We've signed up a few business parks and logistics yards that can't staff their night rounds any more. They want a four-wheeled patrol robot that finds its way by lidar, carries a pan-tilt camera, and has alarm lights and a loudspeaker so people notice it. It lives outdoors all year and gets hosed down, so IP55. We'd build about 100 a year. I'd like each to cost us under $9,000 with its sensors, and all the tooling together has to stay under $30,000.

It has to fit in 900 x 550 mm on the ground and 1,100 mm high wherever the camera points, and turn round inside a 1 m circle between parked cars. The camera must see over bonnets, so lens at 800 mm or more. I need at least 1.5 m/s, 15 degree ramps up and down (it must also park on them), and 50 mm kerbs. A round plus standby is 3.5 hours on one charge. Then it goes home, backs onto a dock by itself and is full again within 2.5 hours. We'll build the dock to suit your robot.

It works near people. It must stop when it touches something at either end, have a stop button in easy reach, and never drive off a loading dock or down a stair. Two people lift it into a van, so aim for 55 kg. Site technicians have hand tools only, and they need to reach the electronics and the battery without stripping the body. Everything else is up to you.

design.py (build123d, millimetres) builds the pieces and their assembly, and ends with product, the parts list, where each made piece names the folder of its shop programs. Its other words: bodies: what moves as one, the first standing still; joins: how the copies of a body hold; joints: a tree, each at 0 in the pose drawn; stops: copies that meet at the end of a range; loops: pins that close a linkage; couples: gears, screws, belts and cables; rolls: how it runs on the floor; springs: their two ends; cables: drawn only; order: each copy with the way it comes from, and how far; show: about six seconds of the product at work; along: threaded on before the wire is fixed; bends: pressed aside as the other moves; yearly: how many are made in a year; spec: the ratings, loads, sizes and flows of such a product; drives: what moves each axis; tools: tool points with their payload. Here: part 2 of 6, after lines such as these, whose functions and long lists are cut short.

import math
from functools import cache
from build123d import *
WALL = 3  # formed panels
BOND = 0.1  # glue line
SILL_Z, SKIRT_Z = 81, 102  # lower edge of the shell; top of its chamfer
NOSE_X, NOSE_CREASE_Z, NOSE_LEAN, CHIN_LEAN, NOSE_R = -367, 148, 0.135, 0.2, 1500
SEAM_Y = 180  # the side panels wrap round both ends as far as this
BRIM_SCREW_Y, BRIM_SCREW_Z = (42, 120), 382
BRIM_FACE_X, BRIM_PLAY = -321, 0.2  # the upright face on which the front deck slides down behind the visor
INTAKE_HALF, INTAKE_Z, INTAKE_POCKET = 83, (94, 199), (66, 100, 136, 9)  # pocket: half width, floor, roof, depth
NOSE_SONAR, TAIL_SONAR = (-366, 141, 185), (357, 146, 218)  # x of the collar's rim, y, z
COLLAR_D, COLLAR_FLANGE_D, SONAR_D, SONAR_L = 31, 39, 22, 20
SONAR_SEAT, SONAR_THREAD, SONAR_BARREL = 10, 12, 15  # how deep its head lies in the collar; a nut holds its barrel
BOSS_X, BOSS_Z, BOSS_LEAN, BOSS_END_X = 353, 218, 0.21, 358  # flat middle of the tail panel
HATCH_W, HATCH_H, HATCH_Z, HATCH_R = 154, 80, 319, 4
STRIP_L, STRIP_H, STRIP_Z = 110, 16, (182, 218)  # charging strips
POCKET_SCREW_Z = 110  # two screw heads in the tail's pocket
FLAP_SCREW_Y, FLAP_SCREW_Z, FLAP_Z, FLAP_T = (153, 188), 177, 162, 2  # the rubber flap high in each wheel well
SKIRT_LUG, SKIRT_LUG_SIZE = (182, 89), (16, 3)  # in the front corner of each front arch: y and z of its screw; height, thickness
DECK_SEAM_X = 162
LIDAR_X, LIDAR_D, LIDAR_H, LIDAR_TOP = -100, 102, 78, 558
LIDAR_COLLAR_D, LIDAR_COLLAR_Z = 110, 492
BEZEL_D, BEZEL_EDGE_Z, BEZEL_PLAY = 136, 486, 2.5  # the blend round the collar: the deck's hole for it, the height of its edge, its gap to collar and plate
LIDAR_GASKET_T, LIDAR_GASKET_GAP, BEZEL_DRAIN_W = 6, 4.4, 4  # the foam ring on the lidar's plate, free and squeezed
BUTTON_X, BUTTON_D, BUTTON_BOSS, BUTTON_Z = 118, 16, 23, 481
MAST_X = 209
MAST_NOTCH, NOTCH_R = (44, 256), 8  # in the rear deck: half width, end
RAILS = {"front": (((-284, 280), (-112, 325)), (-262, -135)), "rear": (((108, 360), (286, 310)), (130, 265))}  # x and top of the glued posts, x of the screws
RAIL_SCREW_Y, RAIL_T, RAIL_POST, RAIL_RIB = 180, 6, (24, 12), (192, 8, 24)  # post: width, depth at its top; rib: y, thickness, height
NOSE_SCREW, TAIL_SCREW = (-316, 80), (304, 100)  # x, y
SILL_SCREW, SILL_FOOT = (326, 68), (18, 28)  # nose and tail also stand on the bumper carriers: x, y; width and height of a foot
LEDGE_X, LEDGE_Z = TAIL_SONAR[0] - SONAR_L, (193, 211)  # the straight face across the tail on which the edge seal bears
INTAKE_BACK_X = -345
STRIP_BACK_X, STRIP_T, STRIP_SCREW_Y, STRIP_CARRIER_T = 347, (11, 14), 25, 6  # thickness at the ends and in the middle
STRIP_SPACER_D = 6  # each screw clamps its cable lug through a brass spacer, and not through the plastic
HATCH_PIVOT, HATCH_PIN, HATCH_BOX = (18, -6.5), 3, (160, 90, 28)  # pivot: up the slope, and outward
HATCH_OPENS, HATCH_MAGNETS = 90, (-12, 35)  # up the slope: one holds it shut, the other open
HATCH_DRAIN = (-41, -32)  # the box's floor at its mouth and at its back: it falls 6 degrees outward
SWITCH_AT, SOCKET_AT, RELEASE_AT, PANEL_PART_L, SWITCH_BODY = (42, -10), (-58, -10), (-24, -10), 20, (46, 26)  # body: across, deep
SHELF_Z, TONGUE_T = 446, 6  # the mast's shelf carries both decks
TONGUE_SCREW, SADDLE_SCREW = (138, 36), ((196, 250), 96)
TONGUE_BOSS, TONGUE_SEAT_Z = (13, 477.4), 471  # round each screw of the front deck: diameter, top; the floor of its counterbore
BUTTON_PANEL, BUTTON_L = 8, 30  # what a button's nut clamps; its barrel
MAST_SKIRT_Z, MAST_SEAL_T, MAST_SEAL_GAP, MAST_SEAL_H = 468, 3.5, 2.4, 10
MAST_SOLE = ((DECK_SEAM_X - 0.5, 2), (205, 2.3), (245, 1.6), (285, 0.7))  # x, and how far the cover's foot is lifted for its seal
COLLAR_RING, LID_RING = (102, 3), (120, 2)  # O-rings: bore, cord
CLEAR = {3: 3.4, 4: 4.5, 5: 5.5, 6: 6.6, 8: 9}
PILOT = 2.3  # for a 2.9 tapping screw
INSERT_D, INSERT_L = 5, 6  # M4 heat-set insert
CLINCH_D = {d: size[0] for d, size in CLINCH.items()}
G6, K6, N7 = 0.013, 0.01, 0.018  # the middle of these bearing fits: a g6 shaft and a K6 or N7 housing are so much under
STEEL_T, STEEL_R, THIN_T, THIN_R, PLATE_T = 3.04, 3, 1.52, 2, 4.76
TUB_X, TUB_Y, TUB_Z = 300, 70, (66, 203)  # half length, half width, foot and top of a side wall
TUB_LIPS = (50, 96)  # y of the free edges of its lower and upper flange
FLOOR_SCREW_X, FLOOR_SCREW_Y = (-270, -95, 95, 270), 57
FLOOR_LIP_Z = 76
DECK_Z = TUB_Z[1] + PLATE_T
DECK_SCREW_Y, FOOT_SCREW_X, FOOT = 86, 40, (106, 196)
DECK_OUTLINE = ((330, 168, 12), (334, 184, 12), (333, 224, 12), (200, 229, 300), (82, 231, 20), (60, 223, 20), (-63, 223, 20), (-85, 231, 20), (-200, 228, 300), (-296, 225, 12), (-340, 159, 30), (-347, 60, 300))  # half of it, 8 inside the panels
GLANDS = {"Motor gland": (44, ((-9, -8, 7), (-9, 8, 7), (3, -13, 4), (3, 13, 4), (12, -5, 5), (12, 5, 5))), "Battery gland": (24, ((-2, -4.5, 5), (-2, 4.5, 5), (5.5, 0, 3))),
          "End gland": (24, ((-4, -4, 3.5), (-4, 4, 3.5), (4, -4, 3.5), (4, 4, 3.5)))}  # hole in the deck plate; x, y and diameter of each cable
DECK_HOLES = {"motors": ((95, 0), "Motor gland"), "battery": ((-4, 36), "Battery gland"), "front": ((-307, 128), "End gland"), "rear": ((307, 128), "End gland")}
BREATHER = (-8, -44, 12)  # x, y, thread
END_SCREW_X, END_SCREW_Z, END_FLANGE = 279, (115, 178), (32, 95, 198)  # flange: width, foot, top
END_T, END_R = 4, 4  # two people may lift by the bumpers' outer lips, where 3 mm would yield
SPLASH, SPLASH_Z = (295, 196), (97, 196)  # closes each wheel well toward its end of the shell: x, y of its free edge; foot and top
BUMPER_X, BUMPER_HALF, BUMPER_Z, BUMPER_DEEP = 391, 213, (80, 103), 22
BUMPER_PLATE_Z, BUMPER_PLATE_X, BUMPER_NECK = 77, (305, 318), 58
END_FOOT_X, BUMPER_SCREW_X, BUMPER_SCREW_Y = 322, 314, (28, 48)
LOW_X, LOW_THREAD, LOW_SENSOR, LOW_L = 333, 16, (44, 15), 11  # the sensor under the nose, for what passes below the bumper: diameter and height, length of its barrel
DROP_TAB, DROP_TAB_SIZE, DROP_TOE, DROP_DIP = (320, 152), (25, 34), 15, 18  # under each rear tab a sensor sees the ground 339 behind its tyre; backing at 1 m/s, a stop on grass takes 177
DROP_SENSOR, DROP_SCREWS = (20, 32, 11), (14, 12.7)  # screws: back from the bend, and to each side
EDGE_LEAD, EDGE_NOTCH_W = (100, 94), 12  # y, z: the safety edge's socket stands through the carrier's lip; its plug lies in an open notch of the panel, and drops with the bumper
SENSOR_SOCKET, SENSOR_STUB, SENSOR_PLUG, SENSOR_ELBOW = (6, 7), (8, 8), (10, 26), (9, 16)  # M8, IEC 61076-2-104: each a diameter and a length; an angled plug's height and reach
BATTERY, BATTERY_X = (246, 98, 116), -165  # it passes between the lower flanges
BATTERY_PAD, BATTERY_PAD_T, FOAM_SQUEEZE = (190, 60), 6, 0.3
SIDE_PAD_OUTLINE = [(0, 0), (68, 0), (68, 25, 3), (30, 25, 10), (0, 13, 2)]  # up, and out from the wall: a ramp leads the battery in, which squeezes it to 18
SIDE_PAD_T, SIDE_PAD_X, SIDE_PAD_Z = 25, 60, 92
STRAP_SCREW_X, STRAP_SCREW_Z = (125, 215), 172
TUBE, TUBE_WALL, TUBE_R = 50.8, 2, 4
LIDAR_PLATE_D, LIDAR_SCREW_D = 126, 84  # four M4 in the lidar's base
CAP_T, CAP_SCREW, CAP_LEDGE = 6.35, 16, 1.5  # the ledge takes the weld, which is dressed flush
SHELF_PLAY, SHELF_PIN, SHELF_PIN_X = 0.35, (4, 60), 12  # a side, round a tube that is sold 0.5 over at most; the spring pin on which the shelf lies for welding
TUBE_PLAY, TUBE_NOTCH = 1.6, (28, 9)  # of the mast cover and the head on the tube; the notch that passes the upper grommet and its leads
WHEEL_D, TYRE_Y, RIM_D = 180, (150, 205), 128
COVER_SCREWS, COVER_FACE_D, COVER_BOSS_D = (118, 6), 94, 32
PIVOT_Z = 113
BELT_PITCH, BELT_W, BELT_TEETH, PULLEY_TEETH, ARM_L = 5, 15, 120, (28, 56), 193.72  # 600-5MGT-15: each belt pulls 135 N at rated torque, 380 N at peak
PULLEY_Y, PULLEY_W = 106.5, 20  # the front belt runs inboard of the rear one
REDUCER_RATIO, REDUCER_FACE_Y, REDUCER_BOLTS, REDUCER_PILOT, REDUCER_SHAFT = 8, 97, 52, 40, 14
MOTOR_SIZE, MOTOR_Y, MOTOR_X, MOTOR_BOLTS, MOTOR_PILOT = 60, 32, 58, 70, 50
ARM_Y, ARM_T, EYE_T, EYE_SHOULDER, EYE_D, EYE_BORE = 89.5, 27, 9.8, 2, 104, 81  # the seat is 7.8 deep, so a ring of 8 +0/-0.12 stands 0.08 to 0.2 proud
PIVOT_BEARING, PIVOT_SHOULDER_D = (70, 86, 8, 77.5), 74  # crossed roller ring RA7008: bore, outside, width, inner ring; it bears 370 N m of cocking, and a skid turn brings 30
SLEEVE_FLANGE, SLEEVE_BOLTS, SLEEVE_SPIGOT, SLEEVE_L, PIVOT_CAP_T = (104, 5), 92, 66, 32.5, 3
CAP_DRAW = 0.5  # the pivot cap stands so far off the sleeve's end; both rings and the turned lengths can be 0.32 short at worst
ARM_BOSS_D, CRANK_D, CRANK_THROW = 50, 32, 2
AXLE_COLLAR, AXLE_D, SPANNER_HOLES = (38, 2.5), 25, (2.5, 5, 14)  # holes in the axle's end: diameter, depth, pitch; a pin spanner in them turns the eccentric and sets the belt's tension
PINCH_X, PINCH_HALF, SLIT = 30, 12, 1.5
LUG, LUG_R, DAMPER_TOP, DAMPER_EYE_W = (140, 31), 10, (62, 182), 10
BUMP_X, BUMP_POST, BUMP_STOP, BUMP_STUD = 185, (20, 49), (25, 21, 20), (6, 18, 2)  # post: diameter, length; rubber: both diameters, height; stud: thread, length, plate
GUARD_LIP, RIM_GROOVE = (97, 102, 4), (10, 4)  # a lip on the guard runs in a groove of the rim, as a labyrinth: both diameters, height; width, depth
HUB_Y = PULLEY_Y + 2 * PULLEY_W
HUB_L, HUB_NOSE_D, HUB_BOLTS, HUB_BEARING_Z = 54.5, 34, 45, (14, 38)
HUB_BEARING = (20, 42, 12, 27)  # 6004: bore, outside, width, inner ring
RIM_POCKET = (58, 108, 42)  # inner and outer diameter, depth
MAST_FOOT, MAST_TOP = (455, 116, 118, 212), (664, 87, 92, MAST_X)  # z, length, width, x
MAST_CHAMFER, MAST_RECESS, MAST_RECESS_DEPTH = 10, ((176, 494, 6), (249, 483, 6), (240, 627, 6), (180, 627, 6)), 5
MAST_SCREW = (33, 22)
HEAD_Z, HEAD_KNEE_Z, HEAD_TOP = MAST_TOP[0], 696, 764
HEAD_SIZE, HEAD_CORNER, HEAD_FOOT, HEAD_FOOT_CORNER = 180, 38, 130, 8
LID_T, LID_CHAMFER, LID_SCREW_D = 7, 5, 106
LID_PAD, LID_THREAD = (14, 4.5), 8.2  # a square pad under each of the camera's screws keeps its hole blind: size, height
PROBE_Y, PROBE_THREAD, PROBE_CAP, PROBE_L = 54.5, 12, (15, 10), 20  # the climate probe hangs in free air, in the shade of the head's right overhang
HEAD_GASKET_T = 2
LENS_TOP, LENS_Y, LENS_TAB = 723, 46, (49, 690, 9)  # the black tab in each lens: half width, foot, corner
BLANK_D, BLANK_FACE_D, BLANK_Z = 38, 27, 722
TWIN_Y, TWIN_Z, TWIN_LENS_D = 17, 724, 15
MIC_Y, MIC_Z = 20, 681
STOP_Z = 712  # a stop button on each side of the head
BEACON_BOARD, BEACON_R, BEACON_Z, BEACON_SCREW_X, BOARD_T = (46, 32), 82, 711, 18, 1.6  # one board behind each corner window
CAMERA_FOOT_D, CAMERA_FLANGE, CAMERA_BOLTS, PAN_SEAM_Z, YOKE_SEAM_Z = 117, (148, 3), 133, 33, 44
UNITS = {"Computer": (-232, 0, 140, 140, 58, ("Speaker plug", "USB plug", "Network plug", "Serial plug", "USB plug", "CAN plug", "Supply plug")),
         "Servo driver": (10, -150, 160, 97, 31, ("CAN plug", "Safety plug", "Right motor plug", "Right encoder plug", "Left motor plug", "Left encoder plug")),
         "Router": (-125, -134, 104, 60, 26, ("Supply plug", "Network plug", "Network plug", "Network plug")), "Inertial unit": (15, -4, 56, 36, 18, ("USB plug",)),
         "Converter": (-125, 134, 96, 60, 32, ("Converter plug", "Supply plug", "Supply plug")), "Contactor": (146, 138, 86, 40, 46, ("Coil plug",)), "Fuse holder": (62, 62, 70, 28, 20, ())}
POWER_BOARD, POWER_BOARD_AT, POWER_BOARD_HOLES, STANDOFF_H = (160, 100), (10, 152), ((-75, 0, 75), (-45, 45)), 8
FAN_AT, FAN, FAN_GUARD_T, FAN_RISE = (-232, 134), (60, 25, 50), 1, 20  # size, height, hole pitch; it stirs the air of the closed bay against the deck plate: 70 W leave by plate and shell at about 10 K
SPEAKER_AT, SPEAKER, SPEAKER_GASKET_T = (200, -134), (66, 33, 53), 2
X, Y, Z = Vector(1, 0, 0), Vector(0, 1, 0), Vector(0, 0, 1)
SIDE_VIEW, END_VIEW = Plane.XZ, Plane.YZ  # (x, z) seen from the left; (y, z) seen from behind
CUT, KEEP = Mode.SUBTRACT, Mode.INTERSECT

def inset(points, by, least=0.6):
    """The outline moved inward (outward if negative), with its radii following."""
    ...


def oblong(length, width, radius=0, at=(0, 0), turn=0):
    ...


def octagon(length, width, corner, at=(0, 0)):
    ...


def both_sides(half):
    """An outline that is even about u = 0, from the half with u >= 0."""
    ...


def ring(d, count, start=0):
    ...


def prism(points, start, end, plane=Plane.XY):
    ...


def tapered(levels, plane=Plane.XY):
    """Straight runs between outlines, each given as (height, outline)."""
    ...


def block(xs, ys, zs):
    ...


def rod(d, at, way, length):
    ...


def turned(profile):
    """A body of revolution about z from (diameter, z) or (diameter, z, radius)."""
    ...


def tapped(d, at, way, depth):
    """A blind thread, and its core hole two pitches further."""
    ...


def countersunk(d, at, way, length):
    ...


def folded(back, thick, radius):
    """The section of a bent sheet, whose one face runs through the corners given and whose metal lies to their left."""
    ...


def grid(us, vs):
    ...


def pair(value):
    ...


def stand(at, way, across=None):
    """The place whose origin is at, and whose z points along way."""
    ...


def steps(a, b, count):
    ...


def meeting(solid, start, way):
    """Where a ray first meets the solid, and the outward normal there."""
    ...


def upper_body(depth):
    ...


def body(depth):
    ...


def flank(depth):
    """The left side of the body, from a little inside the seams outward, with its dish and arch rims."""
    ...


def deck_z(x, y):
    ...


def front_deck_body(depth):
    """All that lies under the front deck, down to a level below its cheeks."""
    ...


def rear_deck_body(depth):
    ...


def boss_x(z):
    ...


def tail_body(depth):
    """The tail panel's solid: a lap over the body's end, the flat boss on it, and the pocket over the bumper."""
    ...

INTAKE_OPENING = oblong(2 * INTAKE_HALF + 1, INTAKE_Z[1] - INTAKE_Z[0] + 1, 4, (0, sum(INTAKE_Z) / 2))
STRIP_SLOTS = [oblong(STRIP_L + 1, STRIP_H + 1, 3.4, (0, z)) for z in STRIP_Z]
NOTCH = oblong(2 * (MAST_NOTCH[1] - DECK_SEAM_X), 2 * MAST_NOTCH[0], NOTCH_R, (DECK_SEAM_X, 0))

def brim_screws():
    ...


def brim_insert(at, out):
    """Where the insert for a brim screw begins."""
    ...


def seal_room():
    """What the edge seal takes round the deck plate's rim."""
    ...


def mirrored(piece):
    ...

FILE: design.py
def collar(at, out, room):
    """Holds an ultrasonic sensor level in a sloping panel, glued by the flange behind it."""
    with BuildPart() as piece:
        add(stand(at, out) * turned([(0, 0), (COLLAR_D, 0, 2.5), (COLLAR_D, -SONAR_L), (0, -SONAR_L)]))
        add(rod(COLLAR_FLANGE_D, Vector(at) - out * SONAR_L, out, SONAR_L) & room)
        add([rod(SONAR_D + 0.4, at, -out, SONAR_SEAT), rod(SONAR_THREAD + 0.4, at, -out, SONAR_L)], mode=CUT)
    return piece.part


@cache
def make_right_nose_collar():
    return collar(NOSE_SONAR, -X, body(WALL + BOND))


def make_left_nose_collar():
    return mirrored(make_right_nose_collar())


def make_tail_collar():
    return collar(TAIL_SONAR, X, tail_body(WALL + BOND))


@cache
def make_right_ledge():
    """Glued into the tail panel beside the strip carrier: it fills the step that the edge seal could not follow."""
    with BuildPart() as ledge:
        add(block((LEDGE_X, 370), (TAIL_SCREW[1] + 10.2, SEAM_Y + 8), LEDGE_Z) & tail_body(WALL + BOND))
        add([rod(COLLAR_FLANGE_D + 0.4, TAIL_SONAR, -X, 30), body(-0.4) & block((300, 370), (SEAM_Y - 0.4, 260), (180, 220))], mode=CUT)
    return ledge.part


def make_left_ledge():
    return mirrored(make_right_ledge())


def sill_foot(wall, y):
    """Stands on the rear bumper carrier, against a wall at this x; turned round, on the front one."""
    (width, high), toe = SILL_FOOT, SILL_SCREW[0] - 8
    side = [(toe, END_FOOT_Z), (wall, END_FOOT_Z), (wall, END_FOOT_Z + high), (wall - 3, END_FOOT_Z + high), (toe, END_FOOT_Z + 12)]
    return prism(side, -y - width / 2, -y + width / 2, SIDE_VIEW) - rod(INSERT_D, (SILL_SCREW[0], y, END_FOOT_Z), Z, INSERT_L + 2)


@cache
def pocket_x(depth):
    return meeting(tail_body(depth), (400, SILL_SCREW[1], SKIRT_Z), -X)[0].X


def make_tail_foot():
    wall = pocket_x(WALL)
    with BuildPart() as foot:
        add([sill_foot(wall, 0), block((wall - 11, wall), pair(SILL_FOOT[0] / 2), (END_FOOT_Z + 12, POCKET_SCREW_Z + 6))])
        add(rod(INSERT_D, (wall, 0, POCKET_SCREW_Z), -X, INSERT_L + 2), mode=CUT)
    return foot.part


def make_nose_insert():
    """The panel in the nose, with the slots that drain its pocket, the shelf that is screwed under the deck plate, and two feet."""
    half, floor, roof, depth = INTAKE_POCKET
    chin = lambda z: NOSE_X - CHIN_LEAN * (z - NOSE_CREASE_Z)
    with BuildPart() as insert:
        add(prism(inset(INTAKE_OPENING, 0.5), -400, INTAKE_BACK_X, END_VIEW) & body(0))
        add(prism(inset(INTAKE_OPENING, -4), -400, INTAKE_BACK_X, END_VIEW) & body(WALL + BOND) & block((-400, 0), (-100, 100), (0, TUB_Z[1])))
        add(prism([(INTAKE_BACK_X, TUB_Z[1] - 26), (NOSE_SCREW[0] + 8, TUB_Z[1] - 10), (NOSE_SCREW[0] + 8, TUB_Z[1]), (INTAKE_BACK_X, TUB_Z[1])], -NOSE_SCREW[1] - 7, NOSE_SCREW[1] + 7, SIDE_VIEW))
        slope = Plane((chin(floor), 0, floor), x_dir=Y, z_dir=(1, 0, CHIN_LEAN))
        add(tapered([(h, oblong(2 * half - 0.8 * h, roof - floor - 0.8 * h, 4, (0, (roof - floor) / 2))) for h in (-2, depth)], slope), mode=CUT)
        add([prism(oblong(50, 5, 2.4, (y, floor + 9)), -360, INTAKE_BACK_X, END_VIEW) for y in pair(28)], mode=CUT)
        add([sill_foot(-INTAKE_BACK_X, y).rotate(Axis.Z, 180) for y in pair(SILL_SCREW[1])])
        add(seal_room(), mode=CUT)
        add([rod(INSERT_D, (NOSE_SCREW[0], y, TUB_Z[1]), -Z, INSERT_L + 2) for y in pair(NOSE_SCREW[1])], mode=CUT)
    return insert.part


def make_visor_rail():
    """Glued behind the visor's top edge, which it stiffens and fills out to an upright face."""
    with BuildPart() as rail:
        add(block((-345, BRIM_FACE_X - BRIM_PLAY), pair(BRIM_SCREW_Y[1] + 6), (BRIM_SCREW_Z - 9, BRIM_SCREW_Z + 7)) & upper_body(2 * WALL + 3 * BOND))
        add([rod(CLEAR[4], at, -out, 12) for at, out in brim_screws()], mode=CUT)
    return rail.part


def make_brim_rail():
    with BuildPart() as rail:
        add(block((BRIM_FACE_X, BRIM_FACE_X + 17), pair(BRIM_SCREW_Y[1] + 10), (BRIM_SCREW_Z - 9, 435)) & front_deck_body(WALL + BOND))
        add([rod(INSERT_D, brim_insert(at, out) + out * 2, -out, INSERT_L + 4) for at, out in brim_screws()], mode=CUT)
    return rail.part


def make_deck_tongue():
    """Glued under the front deck: it carries the call button, and two screws from outside hold it on the mast's shelf."""
    screws = [(TONGUE_SCREW[0], y) for y in pair(TONGUE_SCREW[1])]
    with BuildPart() as tongue:
        add(block((BUTTON_X - 18, TONGUE_SCREW[0] + 8), pair(MAST_NOTCH[0]), (SHELF_Z, 490)) & front_deck_body(WALL + BOND))
        add(rod(BUTTON_BOSS, (BUTTON_X, 0, SHELF_Z), Z, BUTTON_Z - SHELF_Z))
        add([rod(TONGUE_BOSS[0], (*at, SHELF_Z), Z, TONGUE_BOSS[1] - SHELF_Z) for at in screws])
        add([rod(BUTTON_D + 0.4, (BUTTON_X, 0, SHELF_Z), Z, 50), rod(27, (BUTTON_X, 0, BUTTON_Z - BUTTON_PANEL), -Z, 50)], mode=CUT)  # room for a box spanner
        add([cut for at in screws for cut in (rod(CLEAR[4], (*at, SHELF_Z), Z, 50), rod(9.4, (*at, TONGUE_SEAT_Z), Z, 20))], mode=CUT)
    return tongue.part


SADDLE_SCREWS = grid(SADDLE_SCREW[0], pair(SADDLE_SCREW[1]))


def make_deck_saddle():
    """Glued under the rear deck, flush with its notch. Its four screws go up through the mast's shelf, and are reached from the bay."""
    with BuildPart() as saddle:
        add(block((186, MAST_NOTCH[1] + 16), pair(SADDLE_SCREW[1] + 10), (SHELF_Z, 490)) & rear_deck_body(WALL + BOND))
        add(prism(NOTCH, SHELF_Z + TONGUE_T, 500), mode=CUT)
        add(prism(oblong(2 * TUBE + 18, TUBE + 12, 6, (MAST_X - TUBE / 2 - 4, 0)), SHELF_Z, 500), mode=CUT)
        add([rod(INSERT_D, (*at, SHELF_Z), Z, INSERT_L + 1) for at in SADDLE_SCREWS], mode=CUT)
    return saddle.part


def make_strip_carrier():
    """Glued into the tail panel: it insulates the charging strips, and its two arms are screwed to the deck plate."""
    back, half = STRIP_BACK_X - STRIP_CARRIER_T, TAIL_SCREW[1] + 10
    with BuildPart() as carrier:
        add(block((back, 370), pair(half), (STRIP_Z[0] - 14, STRIP_Z[1] + 14)) & tail_body(WALL + BOND))
        add([prism([(TAIL_SCREW[0] - 9, DECK_Z), (back + 1, DECK_Z), (back + 1, STRIP_Z[1] + 14), (TAIL_SCREW[0] - 9, DECK_Z + 11)], y - 10, y + 10, SIDE_VIEW) - seal_room() for y in pair(TAIL_SCREW[1])])
        add(block((LEDGE_X, back), pair(half), LEDGE_Z))
        add([prism(inset(slot, 0.2), STRIP_BACK_X, 380, END_VIEW) for slot in STRIP_SLOTS], mode=CUT)
        add([rod(STRIP_SPACER_D + 0.4, (back, y, z), X, STRIP_CARRIER_T) for y, z in grid(pair(STRIP_SCREW_Y), STRIP_Z)], mode=CUT)
        add([rod(INSERT_D, (TAIL_SCREW[0], y, DECK_Z), Z, INSERT_L + 2) for y in pair(TAIL_SCREW[1])], mode=CUT)
    return carrier.part


STRIP_OUTLINE, STRIP_THREAD = oblong(STRIP_L, STRIP_H, 3.2), 8
STRIP_BOW = (STRIP_L / 2) ** 2 / (2 * (STRIP_T[1] - STRIP_T[0]))


def make_charging_strip():
    with BuildPart() as strip:
        add(prism(STRIP_OUTLINE, 0, STRIP_T[1] + 1))
        add(rod(2 * STRIP_BOW, (0, -STRIP_H, STRIP_T[1] - STRIP_BOW), Y, 2 * STRIP_H), mode=KEEP)
        add([cut for x in pair(STRIP_SCREW_Y) for cut in tapped(4, (x, 0, 0), Z, STRIP_THREAD)], mode=CUT)
    return strip.part


HATCH_PLANE = Plane((boss_x(HATCH_Z), 0, HATCH_Z), x_dir=Y, z_dir=(1, 0, BOSS_LEAN))


def make_hatch():
    """It has no handle: a fingertip on the 22 mm above its pivot swings it open with 8 N."""
    up, out = HATCH_PIVOT
    with BuildPart() as hatch:
        add(prism(oblong(HATCH_W, HATCH_H + 0.6, HATCH_R), -WALL, 0))
        add([prism([(up - 5, -WALL), (up - 3.5, out - 3.5, 3), (up + 3.5, out - 3.5, 3), (up + 5, -WALL)], x - 5, x + 5, END_VIEW) for x in pair(HATCH_W / 2 - 5)])
        add(rod(HATCH_PIN + 0.4, (-HATCH_W, up, out), X, 2 * HATCH_W), mode=CUT)
        add([rod(6.2, (0, v, -WALL), Z, 2) for v in HATCH_MAGNETS], mode=CUT)
    return hatch.part


HATCH_REST = (0, HATCH_PIVOT[0] - HATCH_PIVOT[1] - WALL - BOND, sum(HATCH_PIVOT) - HATCH_MAGNETS[1])  # where the upper magnet lands when it is open
HATCH_FLOOR = -WALL - BOND - HATCH_BOX[2]


def make_hatch_box():
    length, width, depth = HATCH_BOX
    top = -WALL - BOND
    with BuildPart() as box:
        add(prism(oblong(length + 20, width + 16, 6), top - 2, top))
        add(prism(oblong(length + 10, width + 6, 5), top - depth - WALL, top))
        add(prism([(width / 2, top), (width / 2, top - depth), (HATCH_DRAIN[1], top - depth), (HATCH_DRAIN[0], top)], *pair(length / 2 - 2), END_VIEW), mode=CUT)
        add(block(pair(7), (-width / 2, HATCH_MAGNETS[0] + 6), (top - depth, top)))  # the hatch shuts on this rib
        add(block(pair(7), (HATCH_MAGNETS[0], HATCH_REST[1]), (top - depth, HATCH_REST[2] + 6)))  # and opens against its step
        add([rod(6.2, (0, HATCH_MAGNETS[0], top), -Z, 2), rod(6.2, HATCH_REST, -Y, 2)], mode=CUT)
        add(rod(HATCH_PIN + 0.1, (-length, *HATCH_PIVOT), X, 2 * length), mode=CUT)
        add([rod(d + 0.4, (*at, top), -Z, 40) for at, d in ((SWITCH_AT, 22), (SOCKET_AT, 22), (RELEASE_AT, BUTTON_D))], mode=CUT)
    return box.part


def make_lidar_collar():
    """Bonded to the lidar's plate, where it stays; its O-ring seals on the lidar's base."""
    high, groove = LIDAR_COLLAR_Z - LIDAR_TOP + LIDAR_H, LIDAR_D + 1.6 * COLLAR_RING[1]
    with BuildPart() as piece:
        add(turned([(LIDAR_D + 1, 0), (LIDAR_COLLAR_D, 0), (LIDAR_COLLAR_D, high - 1), (LIDAR_COLLAR_D - 2, high), (LIDAR_D + 1, high)]))
        add(Pos(0, 0, high / 2) * turned([(0, -2), (groove, -2), (groove, 1.2), (LIDAR_D, 3.6), (0, 3.6)]), mode=CUT)  # for the O-ring, with a roof that prints unsupported
    return piece.part


LIDAR_GASKET_HOLE = (0, 0, LIDAR_COLLAR_D)


def make_lidar_gasket():
    return plate(LIDAR_PLATE_D, LIDAR_GASKET_T, [LIDAR_GASKET_HOLE])


def make_lidar_bezel():
    """Glued into the front deck. It passes 7 mm clear of the lidar's window and lands on the gasket, whose top drains forward through a notch."""
    foot, bore, outside = LIDAR_TOP - LIDAR_H, LIDAR_COLLAR_D + 2 * BEZEL_PLAY, BEZEL_D - 3 * BOND
    with BuildPart() as bezel:
        add(Pos(LIDAR_X, 0, 0) * turned([(0, foot - 3), (outside, foot - 3), (outside, BEZEL_EDGE_Z, 4), (bore + 4, LIDAR_COLLAR_Z, 3), (0, LIDAR_COLLAR_Z)]))
        add(rod(outside - 2 * BOND, (LIDAR_X, 0, foot - 2), Z, 20) & front_deck_body(0))
        add([rod(bore, (LIDAR_X, 0, foot), Z, 20), rod(LIDAR_PLATE_D + 2 * BEZEL_PLAY, (LIDAR_X, 0, foot + LIDAR_GASKET_GAP), -Z, 20)], mode=CUT)
        add(block((LIDAR_X - BEZEL_D, LIDAR_X), pair(BEZEL_DRAIN_W / 2), (foot + LIDAR_GASKET_T, LIDAR_TOP)), mode=CUT)
    return bezel.part


# ---------------------------------------------------------------- mast cover and alarm head
def mast_recess(depth):
    """The sunk panel in the mast's left side."""
    lean = (MAST_FOOT[2] - MAST_TOP[2]) / 2 / (MAST_TOP[0] - MAST_FOOT[0])
    face = Plane((0, -MAST_FOOT[2] / 2 - lean * MAST_FOOT[0], 0), x_dir=X, z_dir=(0, -1, lean))
    return tapered([(h - depth, inset(MAST_RECESS, -h - 0.4 * depth, least=2)) for h in (-MAST_RECESS_DEPTH, 2 + depth)], face)


def mast_body(depth):
    with BuildPart() as part:
        add(tapered([(z, inset(octagon(length, width, MAST_CHAMFER, (x, 0)), depth)) for z, length, width, x in (MAST_FOOT, MAST_TOP)]))
        add([mast_recess(depth), mast_recess(depth).mirror(Plane.XZ)], mode=CUT)
    return part.part


MAST_SCREWS = [(MAST_X + u, v) for u, v in grid(pair(MAST_SCREW[0]), pair(MAST_SCREW[1]))]


def tube_way(x, start, end):
    """The hole by which the mast cover or the head slides down the finished tube."""
    size = TUBE + 2 * TUBE_PLAY
    return [prism(oblong(size, size, 3, (x, 0)), start, end), prism(oblong(2 * TUBE_NOTCH[1], TUBE_NOTCH[0], 3, (x - size / 2, 0)), start, end)]


def under_mast(drop):
    """All that lies under the mast cover's foot on the rear deck."""
    side = lambda y: [*[(x, deck_z(x, y) + lift - drop) for x, lift in MAST_SOLE], (MAST_SOLE[-1][0], 430), (MAST_SOLE[0][0], 430)]
    return tapered([(-y, side(y)) for y in steps(-66, 66, 4)], SIDE_VIEW)


NECK_SEAL, NECK_GROOVE = (3, 3), (1.8, 3.6, 2.2)  # strip: width, height; its groove in the mast cover's top: land outside it, width, depth


def neck_ring(width, high):
    land, room, deep = NECK_GROOVE
    outer, inner = (prism(inset(octagon(*MAST_TOP[1:3], MAST_CHAMFER, (MAST_X, 0)), land + room / 2 + off), HEAD_Z - deep, HEAD_Z - deep + high) for off in pair(width / 2))
    return outer - inner


def make_mast_cover():
    with BuildPart() as cover:
        add(mast_body(0))
        add(mast_body(WALL) & block((100, 300), pair(100), (400, HEAD_Z - 10)), mode=CUT)
        add([under_mast(0), block((140, DECK_SEAM_X), pair(66), (430, MAST_SKIRT_Z))], mode=CUT)
        add([*tube_way(MAST_X, HEAD_Z - 20, HEAD_Z), neck_ring(*NECK_GROOVE[1:])], mode=CUT)
        add([rod(PILOT, (*at, HEAD_Z), -Z, 10) for at in MAST_SCREWS], mode=CUT)
    return cover.part


def head_body(depth):
    top, foot = inset(octagon(HEAD_SIZE, HEAD_SIZE, HEAD_CORNER), depth), inset(octagon(HEAD_FOOT, HEAD_FOOT, HEAD_FOOT_CORNER), depth * 0.5)
    return tapered([(HEAD_Z + depth, foot), (HEAD_KNEE_Z + 0.33 * depth, top), (HEAD_TOP - LID_T, top)])


def lens_room(gap):
    """What the left lens takes of the head's wall."""
    half, foot, corner = LENS_TAB
    shape = [(-110, HEAD_Z + WALL + 0.5), (110, HEAD_Z + WALL + 0.5), (110, LENS_TOP), (half, LENS_TOP), (half, foot + corner), (half - corner, foot), (corner - half, foot), (-half, foot + corner), (-half, LENS_TOP), (-110, LENS_TOP)]
    return prism(inset(shape, gap), LENS_Y + gap, 110, SIDE_VIEW)


def mic_seat(y):
    """On the sloping front of the head, facing out."""
    run = (HEAD_SIZE - HEAD_FOOT) / 2 / (HEAD_KNEE_Z - HEAD_Z)
    return Vector(-HEAD_FOOT / 2 - run * (MIC_Z - HEAD_Z), y, MIC_Z), Vector(-1, 0, -run).normalized()


BEACON_SEATS = {(end, side): Plane(Vector(end, side).normalized() * BEACON_R + Z * BEACON_Z, x_dir=(-side, end, 0), z_dir=(end, side, 0)) for end, side in grid((-1, 1), (-1, 1))}
BEACON_POST = both_sides([(5, HEAD_Z + 1 - BEACON_Z), (5, -26), (BEACON_SCREW_X + 4, -6), (BEACON_SCREW_X + 4, 4)])


def make_head_shell():
    half, top = HEAD_SIZE / 2, HEAD_TOP - LID_T
    bracket = prism([(LID_SCREW_D / 2 - 6, top), (LID_SCREW_D / 2 - 6, top - 9), (half - 1, top - 22), (half - 1, top)], -6, 6, SIDE_VIEW)
    with BuildPart() as head:
        add(head_body(0))
        add([head_body(WALL), lens_room(0), lens_room(0).mirror(Plane.XZ)], mode=CUT)
        add([block(pair(half), sorted((s * (HEAD_FOOT / 2 + 2), s * half)), (HEAD_Z, HEAD_Z + WALL + 1)) for s in (-1, 1)], mode=CUT)  # breaks the sharp edge under each lens
        add([stand(way * half + Z * BLANK_Z, way) * turned([(0, -1), (BLANK_D, -1), (BLANK_D, 0), (BLANK_D - 4, 2), (BLANK_FACE_D + 2, 2), (BLANK_FACE_D, 1), (0, 1)]) for way in (X,)])  # a blank for one more camera
        add([bracket.rotate(Axis.Z, turn) for turn in (0, 90, 180, 270)])
        add([prism(BEACON_POST, -9, 0, seat) for seat in BEACON_SEATS.values()])
        add([seat * rod(PILOT, (x, 0, 0), -Z, 9) for seat in BEACON_SEATS.values() for x in pair(BEACON_SCREW_X)], mode=CUT)
        add([rod(INSERT_D, (*at, top), -Z, INSERT_L + 2) for at in ring(LID_SCREW_D, 4)], mode=CUT)
        add(prism(inset(LID_OUTLINE, -1), HEAD_GASKET_Z, top) - prism(inset(LID_OUTLINE, WALL + 0.4), HEAD_GASKET_Z, top), mode=CUT)
        add([rod(TWIN_LENS_D + 0.3, (-half, y, TWIN_Z), X, WALL + 1) for y in pair(TWIN_Y)], mode=CUT)
        add(rod(BUTTON_D + 0.4, (0, -half, STOP_Z), Y, 2 * half), mode=CUT)  # for both stop buttons
        add([rod(6.2, at + out, -out, 6) for at, out in map(mic_seat, pair(MIC_Y))], mode=CUT)
        add([*tube_way(0, HEAD_Z, HEAD_Z + WALL), rod(PROBE_THREAD + 0.4, (0, PROBE_Y, HEAD_Z), Z, WALL)], mode=CUT)
        add([rod(CLEAR[3], (x - MAST_X, y, HEAD_Z), Z, WALL) for x, y in MAST_SCREWS], mode=CUT)
    return head.part


@cache
def make_beacon_lens():
    with BuildPart() as lens:
        add(head_body(0) & lens_room(0.12))
        add(head_body(WALL), mode=CUT)
    return lens.part


LID_OUTLINE = octagon(HEAD_SIZE, HEAD_SIZE, HEAD_CORNER)
CAP_SCREWS = grid(pair(CAP_SCREW), pair(CAP_SCREW))
CABLE_WAY_D = 20
HEAD_GASKET = LID_OUTLINE, inset(LID_OUTLINE, WALL)
HEAD_GASKET_Z = HEAD_TOP - LID_T - HEAD_GASKET_T * (1 - FOAM_SQUEEZE)
LID_GROOVE = (sum(LID_RING), 2.8, 1.6)  # for the O-ring under the camera: middle diameter, width, depth


def make_head_gasket():
    with BuildPart() as gasket:
        add(prism(HEAD_GASKET[0], 0, HEAD_GASKET_T))
        add(prism(HEAD_GASKET[1], 0, HEAD_GASKET_T), mode=CUT)
    return gasket.part


def make_head_lid():
    """Every hole that goes through it lies inside the O-ring."""
    with BuildPart() as lid:
        add(tapered([(-LID_T, LID_OUTLINE), (-LID_CHAMFER, LID_OUTLINE), (0, inset(LID_OUTLINE, LID_CHAMFER))]))
        add([prism(oblong(LID_PAD[0], LID_PAD[0], 0, at), -LID_T - LID_PAD[1], -LID_T) for at in ring(CAMERA_BOLTS, 4, 45)])
        add([countersunk(5, (*at, 0), -Z, LID_T) for at in CAP_SCREWS], mode=CUT)
        add([countersunk(4, (*at, 0), -Z, LID_T) for at in ring(LID_SCREW_D, 4)], mode=CUT)
        add([cut for at in ring(CAMERA_BOLTS, 4, 45) for cut in tapped(4, (*at, 0), -Z, LID_THREAD)], mode=CUT)
        add(rod(CABLE_WAY_D, (0, 0, 0), -Z, LID_T), mode=CUT)
        add(turned(oblong(2 * LID_GROOVE[1], 2 * LID_GROOVE[2], at=(LID_GROOVE[0], 0))), mode=CUT)
    return lid.part


def board(length, width, holes, radius=3):
    with BuildPart() as bare:
        add(prism(oblong(length, width, radius), 0, BOARD_T))
        add([rod(d, (u, v, 0), Z, BOARD_T) for u, v, d in holes], mode=CUT)
    return bare.part


BEACON_HOLES = [(x, 0, 3.2) for x in pair(BEACON_SCREW_X)]
POWER_HOLES = [(u, v, 3.2) for u, v in grid(*POWER_BOARD_HOLES)]


def make_beacon_board():
    return board(*BEACON_BOARD, BEACON_HOLES)


def make_power_board():
    return board(*POWER_BOARD, POWER_HOLES)


# ---------------------------------------------------------------- chassis
TUB_INSIDE = TUB_Y - STEEL_T
DECK_SCREW_X = sorted(s * (x + u) for x in (LIDAR_X, MAST_X) for u in pair(FOOT_SCREW_X) for s in (-1, 1))
WALL_HOLES = [(0, PIVOT_Z, SLEEVE_SPIGOT + 0.3), *[(x, DAMPER_TOP[1], CLINCH_D[6]) for x in pair(DAMPER_TOP[0])], *[(x, z, CLEAR[5]) for x, z in grid(pair(END_SCREW_X), END_SCREW_Z)],
              *[(s * x, STRAP_SCREW_Z, CLEAR[4]) for x, s in grid(STRAP_SCREW_X, (-1, 1))]]
WALL_NUTS = [(u, PIVOT_Z + v) for u, v in ring(SLEEVE_BOLTS, 4, 45)]


def make_side_wall():
    """The right wall of the tub; turned round, the left."""
    section = folded([(TUB_LIPS[0], TUB_Z[0]), (TUB_Y, TUB_Z[0]), (TUB_Y, TUB_Z[1] - STEEL_T), (TUB_LIPS[1], TUB_Z[1] - STEEL_T)], STEEL_T, STEEL_R)
    with BuildPart() as wall:
        add(prism(section, -TUB_X, TUB_X, END_VIEW))
        add([rod(d, (x, TUB_Y, z), -Y, STEEL_T) for x, z, d in WALL_HOLES + [(*at, CLINCH_D[5]) for at in WALL_NUTS]], mode=CUT)
        add([rod(CLINCH_D[5], (x, DECK_SCREW_Y, TUB_Z[1]), -Z, STEEL_T) for x in DECK_SCREW_X], mode=CUT)
        add([rod(CLINCH_D[4], (x, FLOOR_SCREW_Y, TUB_Z[0]), Z, STEEL_T) for x in FLOOR_SCREW_X], mode=CUT)
        add([countersunk(4, (x, DECK_SCREW_Y, TUB_Z[1]), -Z, STEEL_T) for x in pair(BUMP_X)], mode=CUT)
    return wall.part


FLOOR_SCREWS = grid(FLOOR_SCREW_X, pair(FLOOR_SCREW_Y))
FLOOR_END, FLOOR_HALF = TUB_X + 4, TUB_Y - 4


def make_floor():
    """It comes off from below, and the battery after it."""
    under = TUB_Z[0] - THIN_T
    with BuildPart() as floor:
        add(prism(folded([(-FLOOR_END, FLOOR_LIP_Z), (-FLOOR_END, under), (FLOOR_END, under), (FLOOR_END, FLOOR_LIP_Z)], THIN_T, THIN_R), -FLOOR_HALF, FLOOR_HALF, SIDE_VIEW))
        add([rod(CLEAR[4], (*at, under), Z, THIN_T) for at in FLOOR_SCREWS], mode=CUT)
    return floor.part


END_HALF, END_FOOT_Z = TUB_INSIDE - 0.1, BUMPER_PLATE_Z + STEEL_T
BUMPER_LIP_X, BUMPER_LIP_HALF = BUMPER_X - BUMPER_DEEP, BUMPER_HALF - 14
BUMPER_SCREWS = [(BUMPER_SCREW_X, s * y) for y, s in grid(BUMPER_SCREW_Y, (-1, 1))]
DROP_BENDS = {side: Pos(DROP_TAB[0], side * DROP_TAB[1], BUMPER_PLATE_Z) * Rot(0, 0, side * DROP_TOE) for side in (-1, 1)}  # at the corner of each tab's bend, with x outward
DROP_SEATS = {side: bend * Rot(0, DROP_DIP, 0) * Pos(-DROP_SCREWS[0], 0, 0) for side, bend in DROP_BENDS.items()}  # under the tab, with x along the beam
TAB_ROOT = 4


def on_tab(u, v):
    """A point in plan, given outward from and along the bend of the right tab."""
    return tuple((DROP_BENDS[1] * Pos(u, v)).position)[:2]

BUMPER_PLATE = [(BUMPER_PLATE_X[0], BUMPER_NECK + 8, 5), (BUMPER_PLATE_X[1], BUMPER_NECK + 30, 10), (BUMPER_PLATE_X[1], BUMPER_NECK + 56, 10), (*on_tab(TAB_ROOT, -24), 4), (*on_tab(TAB_ROOT, 24), 4), (BUMPER_LIP_X - 22, BUMPER_LIP_HALF, 10)]
BUMPER_HOLES = [(LOW_X, 0, LOW_THREAD + 0.4), *[(SILL_SCREW[0], y, 5) for y in pair(SILL_SCREW[1])], *[(*at, CLEAR[5]) for at in BUMPER_SCREWS]]


def make_end_wall():
    """Closes the tub's rear end, and carries the bumper under its foot; turned round, the front."""
    inner = TUB_X - END_T
    with BuildPart() as wall:
        add(prism(folded([(inner, END_FLANGE[2]), (inner, END_FOOT_Z), (END_FOOT_X, END_FOOT_Z)], END_T, END_R), *pair(BUMPER_NECK), SIDE_VIEW))
        add(prism(folded([(TUB_X - END_FLANGE[0], -END_HALF), (TUB_X, -END_HALF), (TUB_X, END_HALF), (TUB_X - END_FLANGE[0], END_HALF)], END_T, END_R), *END_FLANGE[1:]))
        add([rod(CLINCH_D[5], (END_SCREW_X, -TUB_Y, z), Y, 2 * TUB_Y) for z in END_SCREW_Z], mode=CUT)
        add([rod(CLINCH_D[5], (*at, END_FOOT_Z), Z, END_T) for at in BUMPER_SCREWS], mode=CUT)
    return wall.part


SPLASH_START, SPLASH_FACE_X = TUB_X - END_FLANGE[0], SPLASH[0] - THIN_T
SPLASH_HOLES = [(END_SCREW_X, z, CLEAR[5]) for z in END_SCREW_Z]
FLAP_SCREWS = [(y, FLAP_SCREW_Z) for y in FLAP_SCREW_Y]
SPLASH_EAR = (SKIRT_LUG[0] - 9, SKIRT_LUG[0] + 9)  # it reaches down to the sill
FLAP_OUTLINE = [(TUB_LIPS[1] + 1, FLAP_Z), (SPLASH[1], FLAP_Z), (SPLASH[1], TUB_Z[1] - 0.5), (TUB_LIPS[1] + 1, TUB_Z[1] - 0.5)]
FLAP_HOLES = [(*at, CLEAR[4]) for at in FLAP_SCREWS]


@cache
def make_splash_plate():
    """Shares the end wall's screws, and keeps what the tyre throws off the sensors and their cables. It serves right rear and left front."""
    with BuildPart() as guard:
        add([prism(folded([(SPLASH_START, TUB_Y), (SPLASH[0], TUB_Y), SPLASH], THIN_T, THIN_R), *SPLASH_Z), block((SPLASH_FACE_X, SPLASH[0]), SPLASH_EAR, (SILL_Z, SPLASH_Z[0]))])
        add([rod(d, (x, TUB_Y, z), Y, THIN_T) for x, z, d in SPLASH_HOLES], mode=CUT)
        add([rod(CLINCH_D[4], (SPLASH_FACE_X, *at), X, THIN_T) for at in (*FLAP_SCREWS, SKIRT_LUG)], mode=CUT)
    return guard.part


def make_mirrored_splash_plate():
    return mirrored(make_splash_plate())


def make_splash_flap():
    """Closes the gap between the splash plate and the deck plate."""
    return plate(FLAP_OUTLINE, FLAP_T, FLAP_HOLES)


@cache
def make_left_skirt_lug():
    """Screwed to the splash plate, it backs the free front corner of the side panel."""
    (y, z), (high, thick) = SKIRT_LUG, SKIRT_LUG_SIZE
    zs, face = (z - high / 2, z + high / 2), -SPLASH_FACE_X
    with BuildPart() as lug:
        add([prism(oblong(40, high, 4, (-y - 12, z)), face, face + thick, END_VIEW), block((face - 12, face), (-SPLASH_EAR[1] - 0.5, -y - 32), zs)])
        add(flank(WALL + 4 * BOND), mode=KEEP)
        add(rod(CLEAR[4], (face, -y, z), X, thick), mode=CUT)
    return lug.part


def make_right_skirt_lug():
    return mirrored(make_left_skirt_lug())


def make_bumper_carrier():
    """Two people lift the robot by these steel plates, one at each end."""
    (length, width), dip = DROP_TAB_SIZE, math.radians(DROP_DIP)
    tab = prism(folded([(-length * math.cos(dip), length * math.sin(dip)), (0, 0), (TAB_ROOT + 1, 0)], STEEL_T, STEEL_R), *pair(width / 2), SIDE_VIEW)
    with BuildPart() as carrier:
        add(prism(folded([(TUB_X, BUMPER_PLATE_Z), (BUMPER_LIP_X, BUMPER_PLATE_Z), (BUMPER_LIP_X, BUMPER_Z[1] - 1)], STEEL_T, STEEL_R), *pair(BUMPER_LIP_HALF), SIDE_VIEW))
        add(prism([*BUMPER_PLATE, (BUMPER_X, BUMPER_LIP_HALF), (BUMPER_X, -BUMPER_LIP_HALF), *[(x, -y, r) for x, y, r in BUMPER_PLATE[::-1]]], 0, 300), mode=KEEP)
        add([rod(d, (x, y, BUMPER_PLATE_Z), Z, STEEL_T) for x, y, d in BUMPER_HOLES], mode=CUT)
        add([bend * tab for bend in DROP_BENDS.values()])
        add([seat * rod(3, (0, v, 0), Z, STEEL_T) for seat in DROP_SEATS.values() for v in pair(DROP_SCREWS[1])], mode=CUT)
        add(rod(SENSOR_STUB[0] + 0.5, (BUMPER_LIP_X, *EDGE_LEAD), -X, STEEL_T), mode=CUT)
    return carrier.part


def unit_screws(name):
    """The holes in a bought unit's foot: four in a large one, two in a small one."""
    length, width = UNITS[name][2:4]
    return grid(pair(length / 2 - 5), pair(width / 2 - 12) if width > 80 else (0,))


def shifted(points, by):
    return [(u + by[0], v + by[1]) for u, v in points]


PLATE_OUTLINE = [*DECK_OUTLINE, *[(x, -y, r) for x, y, r in DECK_OUTLINE[::-1]]]
FAN_SCREWS, SPEAKER_SCREWS = (shifted(grid(pair(size[2] / 2), pair(size[2] / 2)), at) for size, at in ((FAN, FAN_AT), (SPEAKER, SPEAKER_AT)))
PLATE_HOLES = [*[(*at, GLANDS[name][0]) for at, name in DECK_HOLES.values()], (*BREATHER[:2], BREATHER[2] + 0.4), *[(*at, CLEAR[5]) for at in grid(DECK_SCREW_X, pair(DECK_SCREW_Y))],
               *[(x, y, 5) for x, side in (NOSE_SCREW, TAIL_SCREW) for y in pair(side)]]
GRILLE = list(zip(steps(-21, 21, 4), (30, 48, 52, 48, 30)))  # place and length of each slot
GRILLES = [oblong(length, 5.5, 2.7, (SPEAKER_AT[0], SPEAKER_AT[1] + v)) for v, length in GRILLE]
PLATE_THREADS = [*[(*at, 4) for end in RAILS.values() for at in grid(end[1], pair(RAIL_SCREW_Y))], *[(*at, 4) for name in UNITS for at in shifted(unit_screws(name), UNITS[name])],
                 *[(*at, 4) for at in FAN_SCREWS + SPEAKER_SCREWS], *[(*at, 3) for at in shifted(grid(*POWER_BOARD_HOLES), POWER_BOARD_AT)]]


def plate(outline, thick, holes, cutouts=()):
    """A flat piece; its outline is a diameter or a list of corners."""
    with BuildPart() as flat:
        add(prism(outline, 0, thick) if isinstance(outline, list) else rod(outline, (0, 0, 0), Z, thick))
        add([*[rod(d, (u, v, 0), Z, thick) for u, v, d in holes], *[prism(shape, 0, thick) for shape in cutouts]], mode=CUT)
    return flat.part


def make_deck_plate():
    return plate(PLATE_OUTLINE, PLATE_T, PLATE_HOLES + PLATE_THREADS, GRILLES)


BATTERY_Z = TUB_Z[0] + BATTERY_PAD_T * (1 - FOAM_SQUEEZE)
STRAP_Z, STRAP_HALF, STRAP_FOOT = BATTERY_Z + BATTERY[2], TUB_INSIDE - 0.1, STRAP_SCREW_Z - 7
STRAP_END, STRAP_TAB, STRAP_FLANGE_X = BATTERY[0] / 2 + THIN_R + THIN_T, (40, 22), (-STRAP_SCREW_X[1] - 12 - BATTERY_X, -STRAP_SCREW_X[0] + 12 - BATTERY_X)
PAD_OUTLINE = oblong(*BATTERY_PAD, 6)


def make_battery_strap():
    """Stays between the walls, with a stop at each end; the pad on the floor presses the battery up against it."""
    top = STRAP_Z + THIN_T
    with BuildPart() as strap:
        add(prism(folded([(STRAP_END, top - STRAP_TAB[1]), (STRAP_END, top), (-STRAP_END, top), (-STRAP_END, top - STRAP_TAB[1])], THIN_T, THIN_R), *pair(STRAP_TAB[0] / 2), SIDE_VIEW))
        add(prism(folded([(STRAP_HALF, STRAP_FOOT), (STRAP_HALF, top), (-STRAP_HALF, top), (-STRAP_HALF, STRAP_FOOT)], THIN_T, THIN_R), *STRAP_FLANGE_X, END_VIEW))
        add([rod(CLINCH_D[4], (-x - BATTERY_X, -TUB_Y, STRAP_SCREW_Z), Y, 2 * TUB_Y) for x in STRAP_SCREW_X], mode=CUT)
    return strap.part


def make_battery_pad():
    with BuildPart() as pad:
        add(prism(PAD_OUTLINE, 0, BATTERY_PAD_T))
    return pad.part


SPEAKER_OUTLINE = oblong(SPEAKER[0], SPEAKER[0], 6)
SPEAKER_HOLES = [(*at, CLEAR[4]) for at in grid(pair(SPEAKER[2] / 2), pair(SPEAKER[2] / 2))]
SPEAKER_CONE = (0, 0, SPEAKER[0] - 10)


def make_speaker_gasket():
    return plate(SPEAKER_OUTLINE, SPEAKER_GASKET_T, [SPEAKER_CONE, *SPEAKER_HOLES])


def make_side_pad():
    with BuildPart() as pad:
        add(prism(SIDE_PAD_OUTLINE, 0, SIDE_PAD_T))
    return pad.part


FOOT_OUTLINE = oblong(*FOOT, 12)
FOOT_HOLES = [(0, 0, 30), *[(*at, CLEAR[5]) for at in grid(pair(FOOT_SCREW_X), pair(DECK_SCREW_Y))]]
TUBE_Z = DECK_Z + PLATE_T
MAST_TUBE_L, LIDAR_TUBE_L = HEAD_TOP - LID_T - CAP_T - TUBE_Z, LIDAR_TOP - LIDAR_H - PLATE_T - TUBE_Z
TUBE_PORTS = {"mast": (50, 485), "lidar": (50,)}  # cable holes in the front wall, above the tube's foot
TUBE_PORT_D = 20
SHELF_HALF = [(TONGUE_SCREW[0] - 8, MAST_NOTCH[0] + 4), (DECK_SEAM_X, MAST_NOTCH[0] + 4), (SADDLE_SCREW[0][0] - 10, SADDLE_SCREW[1] + 10), (SADDLE_SCREW[0][1] + 10, SADDLE_SCREW[1] + 10)]
SHELF_OUTLINE = [(x - MAST_X, s * y, 6) for s in (1, -1) for x, y in SHELF_HALF[::s]]
SHELF_CUTOUT = oblong(TUBE + 2 * SHELF_PLAY, TUBE + 2 * SHELF_PLAY, TUBE_WALL, (SHELF_PLAY, 0))  # for welding it is pushed against the tube's front face
SHELF_HOLES = [(x - MAST_X, y, 5) for x, y in SADDLE_SCREWS]
SHELF_THREADS = [(TONGUE_SCREW[0] - MAST_X, y, 4) for y in pair(TONGUE_SCREW[1])]
SHELF_PIN_Z = SHELF_Z - PLATE_T - SHELF_PIN[0] / 2 - TUBE_Z
CAP_OUTLINE = inset(oblong(TUBE, TUBE, TUBE_R), CAP_LEDGE)
LIDAR_PLATE_HOLES = [(0, 0, 24), *[(*at, CLEAR[4]) for at in ring(LIDAR_SCREW_D, 4)]]


def make_post_foot():
    return plate(FOOT_OUTLINE, PLATE_T, FOOT_HOLES)


def post(length, ports):
    with BuildPart() as tube:
        add(prism(oblong(TUBE, TUBE, TUBE_R), 0, length))
        add(prism(inset(oblong(TUBE, TUBE, TUBE_R), TUBE_WALL), 0, length), mode=CUT)
        add([rod(TUBE_PORT_D, (0, 0, z), -X, TUBE) for z in ports], mode=CUT)
    return tube.part


def make_mast_tube():
    with BuildPart() as tube:
        add(post(MAST_TUBE_L, TUBE_PORTS["mast"]))
        add(rod(SHELF_PIN[0], (SHELF_PIN_X, -TUBE, SHELF_PIN_Z), Y, 2 * TUBE), mode=CUT)
    return tube.part


def make_lidar_tube():
    return post(LIDAR_TUBE_L, TUBE_PORTS["lidar"])


def make_mast_shelf():
    return plate(SHELF_OUTLINE, PLATE_T, SHELF_HOLES + SHELF_THREADS, [SHELF_CUTOUT])


def make_mast_cap():
    return plate(CAP_OUTLINE, CAP_T, [(0, 0, CABLE_WAY_D), *[(*at, 5) for at in CAP_SCREWS]])


def make_lidar_plate():
    return plate(LIDAR_PLATE_D, PLATE_T, LIDAR_PLATE_HOLES)


# ---------------------------------------------------------------- running gear; a turned piece is its outside, then its inside, as (diameter, z) with z rising
SLEEVE_FLOOR = REDUCER_FACE_Y - TUB_Y
EYE_GAP, EYE_SEAT_D, JOURNAL_D = ARM_T - 2 * (EYE_SHOULDER + PIVOT_BEARING[2]), PIVOT_BEARING[1] - K6, PIVOT_BEARING[0] - G6
PIVOT_STACK = [ARM_Y - TUB_Y + s * (EYE_GAP / 2 + PIVOT_BEARING[2]) for s in (-1, 1)]  # both inner rings and their spacer, from the sleeve's shoulder to the cap
SLEEVE = ([(SLEEVE_SPIGOT - 1, -2.5), (SLEEVE_SPIGOT, -2), (SLEEVE_SPIGOT, 0), (SLEEVE_FLANGE[0], 0), SLEEVE_FLANGE, (PIVOT_SHOULDER_D, SLEEVE_FLANGE[1]), (PIVOT_SHOULDER_D, PIVOT_STACK[0]), (JOURNAL_D, PIVOT_STACK[0]), (JOURNAL_D, SLEEVE_L - 0.5), (JOURNAL_D - 1, SLEEVE_L)],
          [(MOTOR_SIZE + 2, -2.5), (MOTOR_SIZE + 1, -2), (MOTOR_SIZE + 1, SLEEVE_FLOOR), (REDUCER_PILOT + 1, SLEEVE_FLOOR), (REDUCER_PILOT + 0.04, SLEEVE_FLOOR + 0.5), (REDUCER_PILOT + 0.04, SLEEVE_FLOOR + 3.5), (26, SLEEVE_FLOOR + 3.5), (26, SLEEVE_L)])
CAP_FLOOR = SLEEVE_L + CAP_DRAW - PIVOT_STACK[1]
CAP_L = CAP_FLOOR + PIVOT_CAP_T
PIVOT_CAP = ([(PIVOT_SHOULDER_D, 0), (PIVOT_SHOULDER_D, CAP_L)], [(PIVOT_BEARING[0] + 0.9, 0), (PIVOT_BEARING[0] + 0.1, 0.4), (PIVOT_BEARING[0] + 0.1, CAP_FLOOR), (22, CAP_FLOOR), (22, CAP_L)])
PIVOT_SPACER = ([(PIVOT_SHOULDER_D, 0), (PIVOT_SHOULDER_D, EYE_GAP)], [(PIVOT_BEARING[0] + 0.2, 0), (PIVOT_BEARING[0] + 0.2, EYE_GAP)])
AXLE_SHOULDER = HUB_Y + HUB_BEARING_Z[0] - ARM_Y - ARM_T / 2
AXLE_END = AXLE_SHOULDER + HUB_BEARING_Z[1] - HUB_BEARING_Z[0] + HUB_BEARING[2] - 0.3
AXLE = [(AXLE_COLLAR[0], 0), AXLE_COLLAR, (AXLE_D, AXLE_COLLAR[1]), (AXLE_D, AXLE_SHOULDER), (HUB_BEARING[0] - G6, AXLE_SHOULDER), (HUB_BEARING[0] - G6, AXLE_END - 1), (HUB_BEARING[0] - 1.2, AXLE_END)]  # the inner rings stand still: they slide on, and the end screw clamps them
AXLE_CRANK = [(CRANK_D - 2, -ARM_T), (CRANK_D - 0.02, 1 - ARM_T), (CRANK_D - 0.02, 0)]
AXLE_THREAD = 16
CLIP_GROOVE = (44.5, HUB_BEARING_Z[1] + HUB_BEARING[2] + 0.05, 1.85)  # DIN 472, 42: diameter, z, width
RIM_BACK, RIM_LIP, RIM_GROOVE_D = 1.5, TYRE_Y[0] - HUB_Y, sum(GUARD_LIP[:2]) / 2
RIM = ([(HUB_NOSE_D - 1, -5), (HUB_NOSE_D - 0.05, -4.5), (HUB_NOSE_D - 0.05, 0), (58, 0), (60, RIM_BACK), (RIM_D + 4, RIM_BACK), (RIM_D + 4, RIM_LIP), (RIM_D, RIM_LIP), (RIM_D, HUB_L - 1), (RIM_D - 2, HUB_L)],
       [(28, -5), (28, HUB_BEARING_Z[0] - 1), (36, HUB_BEARING_Z[0] - 1), (36, HUB_BEARING_Z[0]), (HUB_BEARING[1] - N7, HUB_BEARING_Z[0]), (HUB_BEARING[1] - N7, HUB_L - 0.8), (HUB_BEARING[1] + 1.6, HUB_L)])
COVER = ([(RIM_POCKET[1] - 1.2, -2), (RIM_POCKET[1] - 0.2, -1.5), (RIM_POCKET[1] - 0.2, 0), (RIM_D + 2, 0), (RIM_D + 2, 2), (RIM_D, 3), (108, 3), (COVER_FACE_D, 9), (COVER_BOSS_D + 2, 10.5), (COVER_BOSS_D, 13), (COVER_BOSS_D - 6, 15), (0, 15)],
         [(102, -2), (102, 1), (90, 6), (0, 6)])
PULLEY_SPACER = ([(HUB_NOSE_D - 1, -4), (HUB_NOSE_D - 0.05, -3.5), (HUB_NOSE_D - 0.05, 0), (56, 0), (56, PULLEY_W)], [(28, -4), (28, PULLEY_W - 6), (HUB_NOSE_D, PULLEY_W - 6), (HUB_NOSE_D, PULLEY_W - 0.5), (HUB_NOSE_D + 1, PULLEY_W)])
SLEEVE_GAP = HUB_BEARING_Z[1] - HUB_BEARING_Z[0] - HUB_BEARING[2]
HUB_SLEEVE = ([(25, 0), (25, SLEEVE_GAP)], [(HUB_BEARING[0] + 0.3, 0), (HUB_BEARING[0] + 0.3, SLEEVE_GAP)])
POST_H = ARM_Y - TUB_Y - DAMPER_EYE_W / 2 - 0.15
DAMPER_POST = ([(26, 0), (26, 3), (19, 3), (19, POST_H), (9.9, POST_H), (9.9, POST_H + DAMPER_EYE_W - 0.1), (9.2, POST_H + DAMPER_EYE_W + 0.3)], [(6.2, 0), (6.2, POST_H + DAMPER_EYE_W + 0.3)])

DAMPER_SLEEVE_L = DAMPER_EYE_W + 0.55  # its screw's tip stays as far off the belt case
DAMPER_SLEEVE = ([(9.9, 0), (9.9, DAMPER_SLEEVE_L)], [(6.2, 0), (6.2, DAMPER_SLEEVE_L)])


def lathed(shape):
    return turned([*shape[0], *shape[1][::-1]])


def make_pivot_sleeve():
    """Bolted to the side wall: the reducer hangs in it on screws of its own, and it carries the bearings of both arms."""
    with BuildPart() as sleeve:
        add(lathed(SLEEVE))
        add([countersunk(5, (*at, SLEEVE_FLANGE[1]), -Z, SLEEVE_FLANGE[1]) for at in ring(SLEEVE_BOLTS, 4, 45)], mode=CUT)
        add([countersunk(5, (*at, SLEEVE_L), -Z, SLEEVE_L - SLEEVE_FLOOR) for at in ring(REDUCER_BOLTS, 4, 45)], mode=CUT)
        add([rod(4, (*at, SLEEVE_L), -Z, SLEEVE_L - SLEEVE_FLOOR) for at in ring(REDUCER_BOLTS, 4)], mode=CUT)
    return sleeve.part


def make_pivot_cap():
    """Its rim clamps the inner rings of both arms' bearings; its four screws take 1.5 N m, and its floor springs."""
    with BuildPart() as cap:
        add(lathed(PIVOT_CAP))
        add([countersunk(4, (*at, CAP_L), -Z, PIVOT_CAP_T) for at in ring(REDUCER_BOLTS, 4)], mode=CUT)
    return cap.part


def plain(shape):
    with BuildPart() as piece:
        add(lathed(shape))
    return piece.part


def make_pivot_spacer():
    return plain(PIVOT_SPACER)


ARM_END = ARM_L + PINCH_X + 8
